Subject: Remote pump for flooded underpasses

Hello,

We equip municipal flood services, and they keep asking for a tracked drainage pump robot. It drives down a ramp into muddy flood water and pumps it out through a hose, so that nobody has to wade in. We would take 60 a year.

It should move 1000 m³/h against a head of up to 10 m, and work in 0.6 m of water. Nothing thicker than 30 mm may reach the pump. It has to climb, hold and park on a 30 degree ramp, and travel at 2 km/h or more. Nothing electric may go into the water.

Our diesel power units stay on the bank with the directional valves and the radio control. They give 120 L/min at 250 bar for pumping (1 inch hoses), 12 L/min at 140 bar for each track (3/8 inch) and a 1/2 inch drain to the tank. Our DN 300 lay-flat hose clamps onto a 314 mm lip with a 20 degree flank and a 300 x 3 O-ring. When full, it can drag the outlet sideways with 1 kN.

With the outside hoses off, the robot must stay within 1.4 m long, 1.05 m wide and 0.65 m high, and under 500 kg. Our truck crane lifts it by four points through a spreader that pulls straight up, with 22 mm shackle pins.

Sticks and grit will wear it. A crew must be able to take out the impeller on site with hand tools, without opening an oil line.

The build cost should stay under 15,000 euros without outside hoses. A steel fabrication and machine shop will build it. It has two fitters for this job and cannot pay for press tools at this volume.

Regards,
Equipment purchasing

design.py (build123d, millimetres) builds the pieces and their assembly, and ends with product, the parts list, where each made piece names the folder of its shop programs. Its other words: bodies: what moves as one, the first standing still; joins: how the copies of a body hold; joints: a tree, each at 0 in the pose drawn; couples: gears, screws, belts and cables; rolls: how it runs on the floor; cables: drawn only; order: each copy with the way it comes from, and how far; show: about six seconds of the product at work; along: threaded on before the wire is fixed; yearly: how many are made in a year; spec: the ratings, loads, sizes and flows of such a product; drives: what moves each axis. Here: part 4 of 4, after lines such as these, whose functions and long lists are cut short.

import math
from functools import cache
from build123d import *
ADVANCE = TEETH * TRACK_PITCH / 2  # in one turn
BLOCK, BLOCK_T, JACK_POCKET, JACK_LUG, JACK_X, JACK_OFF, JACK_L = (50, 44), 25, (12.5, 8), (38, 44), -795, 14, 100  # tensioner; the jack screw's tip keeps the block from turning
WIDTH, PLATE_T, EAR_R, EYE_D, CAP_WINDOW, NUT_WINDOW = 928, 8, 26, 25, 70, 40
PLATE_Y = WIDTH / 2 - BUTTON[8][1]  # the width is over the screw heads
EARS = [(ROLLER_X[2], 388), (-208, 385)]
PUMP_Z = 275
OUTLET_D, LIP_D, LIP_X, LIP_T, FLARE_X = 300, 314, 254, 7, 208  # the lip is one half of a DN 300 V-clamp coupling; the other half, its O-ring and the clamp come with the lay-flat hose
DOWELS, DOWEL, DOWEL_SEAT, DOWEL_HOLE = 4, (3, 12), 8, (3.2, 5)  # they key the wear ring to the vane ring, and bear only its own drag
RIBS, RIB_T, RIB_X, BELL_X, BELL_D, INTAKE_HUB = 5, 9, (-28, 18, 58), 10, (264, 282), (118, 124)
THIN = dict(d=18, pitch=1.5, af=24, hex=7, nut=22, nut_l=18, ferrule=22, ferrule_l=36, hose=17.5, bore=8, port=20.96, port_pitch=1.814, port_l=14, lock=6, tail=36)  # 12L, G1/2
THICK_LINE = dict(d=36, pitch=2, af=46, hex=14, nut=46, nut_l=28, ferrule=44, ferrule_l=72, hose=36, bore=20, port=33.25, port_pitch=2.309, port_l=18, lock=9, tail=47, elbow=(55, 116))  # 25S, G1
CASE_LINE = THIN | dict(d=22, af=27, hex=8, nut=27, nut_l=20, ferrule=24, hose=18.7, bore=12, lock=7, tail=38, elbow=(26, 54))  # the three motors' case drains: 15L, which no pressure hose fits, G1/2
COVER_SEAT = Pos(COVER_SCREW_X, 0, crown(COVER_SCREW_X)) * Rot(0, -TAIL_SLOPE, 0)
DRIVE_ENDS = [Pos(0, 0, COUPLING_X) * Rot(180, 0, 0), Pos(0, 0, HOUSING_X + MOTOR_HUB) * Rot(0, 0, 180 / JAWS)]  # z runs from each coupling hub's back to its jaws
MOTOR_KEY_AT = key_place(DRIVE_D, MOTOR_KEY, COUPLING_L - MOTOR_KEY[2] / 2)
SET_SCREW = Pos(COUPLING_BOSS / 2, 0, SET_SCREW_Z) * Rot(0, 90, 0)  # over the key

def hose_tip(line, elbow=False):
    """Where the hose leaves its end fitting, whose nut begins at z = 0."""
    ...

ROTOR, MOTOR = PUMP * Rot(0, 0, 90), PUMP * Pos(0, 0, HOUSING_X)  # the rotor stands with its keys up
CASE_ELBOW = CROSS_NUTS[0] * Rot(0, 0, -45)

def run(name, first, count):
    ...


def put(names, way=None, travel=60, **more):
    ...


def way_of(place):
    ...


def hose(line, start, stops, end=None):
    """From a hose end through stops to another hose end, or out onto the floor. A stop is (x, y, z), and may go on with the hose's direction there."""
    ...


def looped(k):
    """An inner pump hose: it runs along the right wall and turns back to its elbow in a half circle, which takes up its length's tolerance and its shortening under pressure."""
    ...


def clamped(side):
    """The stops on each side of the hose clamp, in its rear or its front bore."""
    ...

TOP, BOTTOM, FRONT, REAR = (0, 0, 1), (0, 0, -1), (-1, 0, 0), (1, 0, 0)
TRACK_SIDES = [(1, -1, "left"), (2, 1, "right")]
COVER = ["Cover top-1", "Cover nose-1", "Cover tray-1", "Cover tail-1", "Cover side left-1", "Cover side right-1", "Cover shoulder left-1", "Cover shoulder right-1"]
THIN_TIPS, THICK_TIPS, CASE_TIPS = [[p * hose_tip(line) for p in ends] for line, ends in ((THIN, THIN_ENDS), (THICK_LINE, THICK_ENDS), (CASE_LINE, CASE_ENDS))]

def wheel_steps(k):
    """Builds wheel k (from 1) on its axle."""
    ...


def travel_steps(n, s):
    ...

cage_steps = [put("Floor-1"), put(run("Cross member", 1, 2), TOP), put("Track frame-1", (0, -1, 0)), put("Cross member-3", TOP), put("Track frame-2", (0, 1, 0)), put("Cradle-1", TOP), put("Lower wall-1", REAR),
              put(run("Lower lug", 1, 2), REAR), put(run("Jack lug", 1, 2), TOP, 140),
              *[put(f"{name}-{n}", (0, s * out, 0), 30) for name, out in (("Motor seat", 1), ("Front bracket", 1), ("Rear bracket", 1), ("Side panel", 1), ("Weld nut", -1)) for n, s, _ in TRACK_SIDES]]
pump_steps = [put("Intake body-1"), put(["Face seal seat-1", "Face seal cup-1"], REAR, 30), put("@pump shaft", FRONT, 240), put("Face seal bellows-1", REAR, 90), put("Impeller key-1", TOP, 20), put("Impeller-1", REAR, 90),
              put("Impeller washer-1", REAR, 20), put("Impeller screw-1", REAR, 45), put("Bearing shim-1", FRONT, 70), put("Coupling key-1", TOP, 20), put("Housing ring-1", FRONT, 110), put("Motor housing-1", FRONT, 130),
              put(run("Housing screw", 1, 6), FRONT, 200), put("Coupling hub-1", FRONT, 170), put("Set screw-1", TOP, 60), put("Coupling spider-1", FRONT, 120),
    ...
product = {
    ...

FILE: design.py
    # No electric part is on board. The diesel power unit on the bank holds the oil pump, the three directional valves, the radio receiver and the stop button, which centres the valves and stops the engine.
    # Pump circuit, 250 bar and 120 L/min: two 1 inch hoses, bulkhead unions, run-down valve, pump motor.
    # Each travel circuit, 140 bar and 12 L/min: two 3/8 inch hoses, bulkhead unions, counterbalance valve, travel motor and its brake.
    # Case drain: a hose from each travel motor's case and brake spring room meets the pump motor's drain in a cross; one 1/2 inch hose takes their 4 L/min straight to the tank, at about 2 bar over 50 m.
    "cables": [
        hose(THIN, THIN_TIPS[4], [(-70, 112, 402), *clamped(1), (-138, -167, 452), (-241, -232, 453), (-292, -248, 374), (-254, -232, 284)], THIN_TIPS[8]),
        hose(THIN, THIN_TIPS[5], [(-98, 126, 415), *clamped(-1), (-163, -143, 426), (-287, -218, 435), (-337, -239, 347), (-283, -221, 254)], THIN_TIPS[9]),
        hose(THIN, THIN_TIPS[6], [(-160, 126, 482), (-299, 135, 427), (-318, 176, 328), (-260, 207, 267)], THIN_TIPS[10]),
        hose(THIN, THIN_TIPS[7], [(-174, 190, 472), (-310, 164, 427), (-342, 178, 335), (-269, 215, 247)], THIN_TIPS[11]),
        *[looped(k) for k in (0, 1)],
        hose(CASE_LINE, CASE_TIPS[1], [(-81, 151, 392), (-161, 112, 437)], CASE_ELBOW * hose_tip(CASE_LINE, True)),
        *[hose(CASE_LINE, CASE_TIPS[n + 3], [(-220, s * 184, 210), (-272, s * 170, 344)], CASE_TIPS[n + 1]) for n, s, _ in TRACK_SIDES],
        hose(CASE_LINE, CASE_TIPS[0], [(263, 149, 353), (322, 90, 279), (299, 4, 159), (173, -115, 52), (42, -167, 14), (-80, -166, 10)]),
        hose(THIN, THIN_TIPS[0], [(271, 110, 405), (348, 9, 296), (320, -77, 197), (185, -164, 83), (28, -197, 15), (-80, -190, 10)]),
        hose(THIN, THIN_TIPS[1], [(272, 156, 412), (333, 111, 307), (344, 66, 227), (299, -38, 138), (167, -142, 54), (95, -203, 18), (-74, -263, 10)]),
        hose(THIN, THIN_TIPS[2], [(263, 110, 455), (354, 6, 330), (325, -92, 208), (195, -179, 95), (37, -215, 25), (-80, -215, 10)]),
        hose(THIN, THIN_TIPS[3], [(274, 194, 414), (360, 97, 283), (330, -31, 150), (206, -184, 53), (72, -270, 15), (-79, -282, 10)]),
        hose(THICK_LINE, THICK_TIPS[0], [(395, 171, 328), (452, -52, 108), (396, -235, 49), (351, -365, 23), (219, -507, 19)]),
        hose(THICK_LINE, THICK_TIPS[1], [(350, 187, 285), (437, 82, 159), (424, -137, 33), (392, -389, 22), (242, -548, 19)]),
    ],
    "order": [
        {"group": "cage", "steps": cage_steps}, put("@cage"),
        {"group": "strainer", "steps": [put("Strainer-1"), put("Strainer end-1", (0, -1, 0), 20), put("Strainer end-2", (0, 1, 0), 20)]},
        put("@strainer", FRONT, 150), put(run("Strainer shim", 1, 2), REAR, 100), *[put(run("Strainer bolt", 3 * n - 2, 3), (0, s, 0), 30) for n, s, _ in TRACK_SIDES],
        *[one for k in range(1, 9) for one in wheel_steps(k)],
        *[one for n in (1, 2) for one in ({"group": f"jack {n}", "steps": [put(f"Jack screw-{n}"), put(f"Jack nut-{n}", FRONT, JACK_L)]}, put(f"@jack {n}", path=[[170, 0, 0], [0, 0, 300]]))],
        *[one for n, s, _ in TRACK_SIDES for one in travel_steps(n, s)],
        {"group": "pump shaft", "steps": [put("Pump shaft-1"), put(["Pump bearing inner-2", "Pump bearing outer-2"], FRONT, 160), put("Shaft spacer-1", FRONT, 140), put("Bearing spacer-1", FRONT, 140),
                                          put(["Pump bearing inner-1", "Pump bearing outer-1"], FRONT, 90), put("Bearing nut-1", FRONT, 70)]},
        {"group": "pump motor", "steps": [put(["Pump motor-1", "Pump motor shaft-1"]), put("Motor key-1", way_of(ROTOR * DRIVE_ENDS[1] * MOTOR_KEY_AT), 20), put("Coupling hub-2", REAR, 60),
                                          put("Set screw-2", way_of(ROTOR * DRIVE_ENDS[1] * SET_SCREW), 25), put("Motor ring-1", REAR, 120)]},
        {"group": "run-down valve", "steps": [put("Run-down valve-1"), put(run("Pump adapter", 1, 2), (0, -1, 0), 25)]},
        {"group": "pump", "steps": pump_steps}, put("@pump", TOP, 420),
        put("Cradle cap-1", TOP, 100), put(run("Cradle screw", 1, 2), TOP, 90), put("Hose clamp-1", TOP), put("Clamp screw-1", TOP),
        {"group": "upper wall", "steps": [put("Upper wall-1"), put(run("Upper lug", 1, 2), REAR), put(run("Cover lug", 1, 2), FRONT)]},
        put("@upper wall", TOP, 200), put(run("Lug washer", 1, 4), TOP, 20), put(run("Lug bolt", 1, 4), TOP, 40),
        # the two rings are dowelled on the bench, go in through the outlet as one, and are turned until the keying bolts find their holes; they come out that way, the wear ring by its puller holes
        {"group": "rings", "steps": [put("Wear ring-1"), put("Wear ring seal-1", FRONT, 40), put(run("Ring dowel", 1, DOWELS), REAR, 20), put("Vane ring-1", REAR, 20)]},
        put("@rings", REAR, 200),
        *[one for n, s, _ in TRACK_SIDES for one in ({"group": f"strap {n}", "steps": [put(f"Strap foot-{n}"), put(f"Strap-{n}", REAR)]}, put(f"@strap {n}", path=[[32, 0, 0], [0, 30 * s, 0], [160, 0, 0]]),
                                                     put(f"Strap washer-{n}", (0, s, 0), 20), put(f"Keying bolt-{n}", (0, s, 0), 50))],
        put(run("Foot washer", 1, 4), REAR, 20), put(run("Foot bolt", 1, 4), REAR, 35),
        # the hose ends come crimped on their hoses, and only their nuts turn
        put(run("Travel hose end", 9, 4), FRONT, 15), put(run("Pump hose elbow", 1, 2), (0, -1, 0), 15),
        put(run("Drain hose end", 5, 2), path=[[-130, 0, 0], [0, 0, 400]]), *[put(f"Drain hose end-{n + 2}", (0, s, 0), 15) for n, s, _ in TRACK_SIDES], put("Drain hose elbow-1", TOP, 15),
        # the unions are made up from the lowest one up: lock nuts with a socket, then hose nuts with an open spanner from above
        *[one for line, k, inner in (("Pump", 2, 4), ("Drain", 1, 2), ("Pump", 1, 3), ("Travel", 1, 5), ("Travel", 2, 6), ("Travel", 4, 8), ("Travel", 3, 7))
          for one in (put(f"{line} union-{k}", REAR, 50), put(f"{line} union nut-{k}", FRONT, 50), put(f"{line} hose end-{inner}", FRONT, 15), put(f"{line} hose end-{k}", REAR, 15))],
        put(run("Track", 1, 2), in_place="wound"),  # endless: laid on sprocket and rollers, then over the idler, which is slid back; the jack screw tensions it
        *[one for n, s, _ in TRACK_SIDES for one in (put(f"Side plate-{n}", (0, s, 0), 40), put(run("Plate screw", 5 * n - 4, 5), (0, s, 0), 40))],
        {"group": "cover", "steps": [put(COVER[0]), put(COVER[2], BOTTOM), put(COVER[1], FRONT), put(COVER[4], (0, -1, 0)), put(COVER[5], (0, 1, 0)), put(COVER[6:], REAR), put(COVER[3], BOTTOM, 120), put(run("Cover hanger", 1, 2), BOTTOM)]},
        put("@cover", TOP, 200), put(run("Cover screw", 1, 2), way_of(COVER_SEAT), 25), *[put(f"Hanger screw-{n}", (0, s, 0), 30) for n, s, _ in TRACK_SIDES],
    ],
    "rolls": {"along": [-1, 0, 0], "wheels": []},  # it runs on its tracks, which the sprockets drive: no wheel touches the floor
    "show": [{"move": {"roll": ADVANCE, "left drive": 360, "right drive": 360}, "seconds": 2}, {"move": {"impeller": 2160}, "seconds": 2.5, "steady": True},
             {"move": {"roll": 0, "left drive": 0, "right drive": 0}, "seconds": 2}],
    "spec": {"size": [1252, WIDTH, 545], "grams": 385000,
             # 10 m of head in the barrel, 400 N m on each sprocket, and a quarter of the weight on each lifting ear with a factor of two
             "loads": [{"in": "Barrel-1", "bar": 1}, *[{"joint": f"{side} drive", "newton_metres": 400} for _, _, side in TRACK_SIDES], {"joint": "impeller", "newton_metres": 225},
                       *[{"on": f"Side plate-{n}", "newtons": 2000, "way": [0, 0, 1], "at": [x, s * (PLATE_Y - PLATE_T / 2), z + EYE_D / 2]} for n, s, _ in TRACK_SIDES for x, z in EARS]],
             "flows": [{"of": "water", "bar": 1, "in": [BELL_X + 10, 95, PUMP_Z], "out": [LIP_X - 10, 95, PUMP_Z], "bore": 25}]},
}
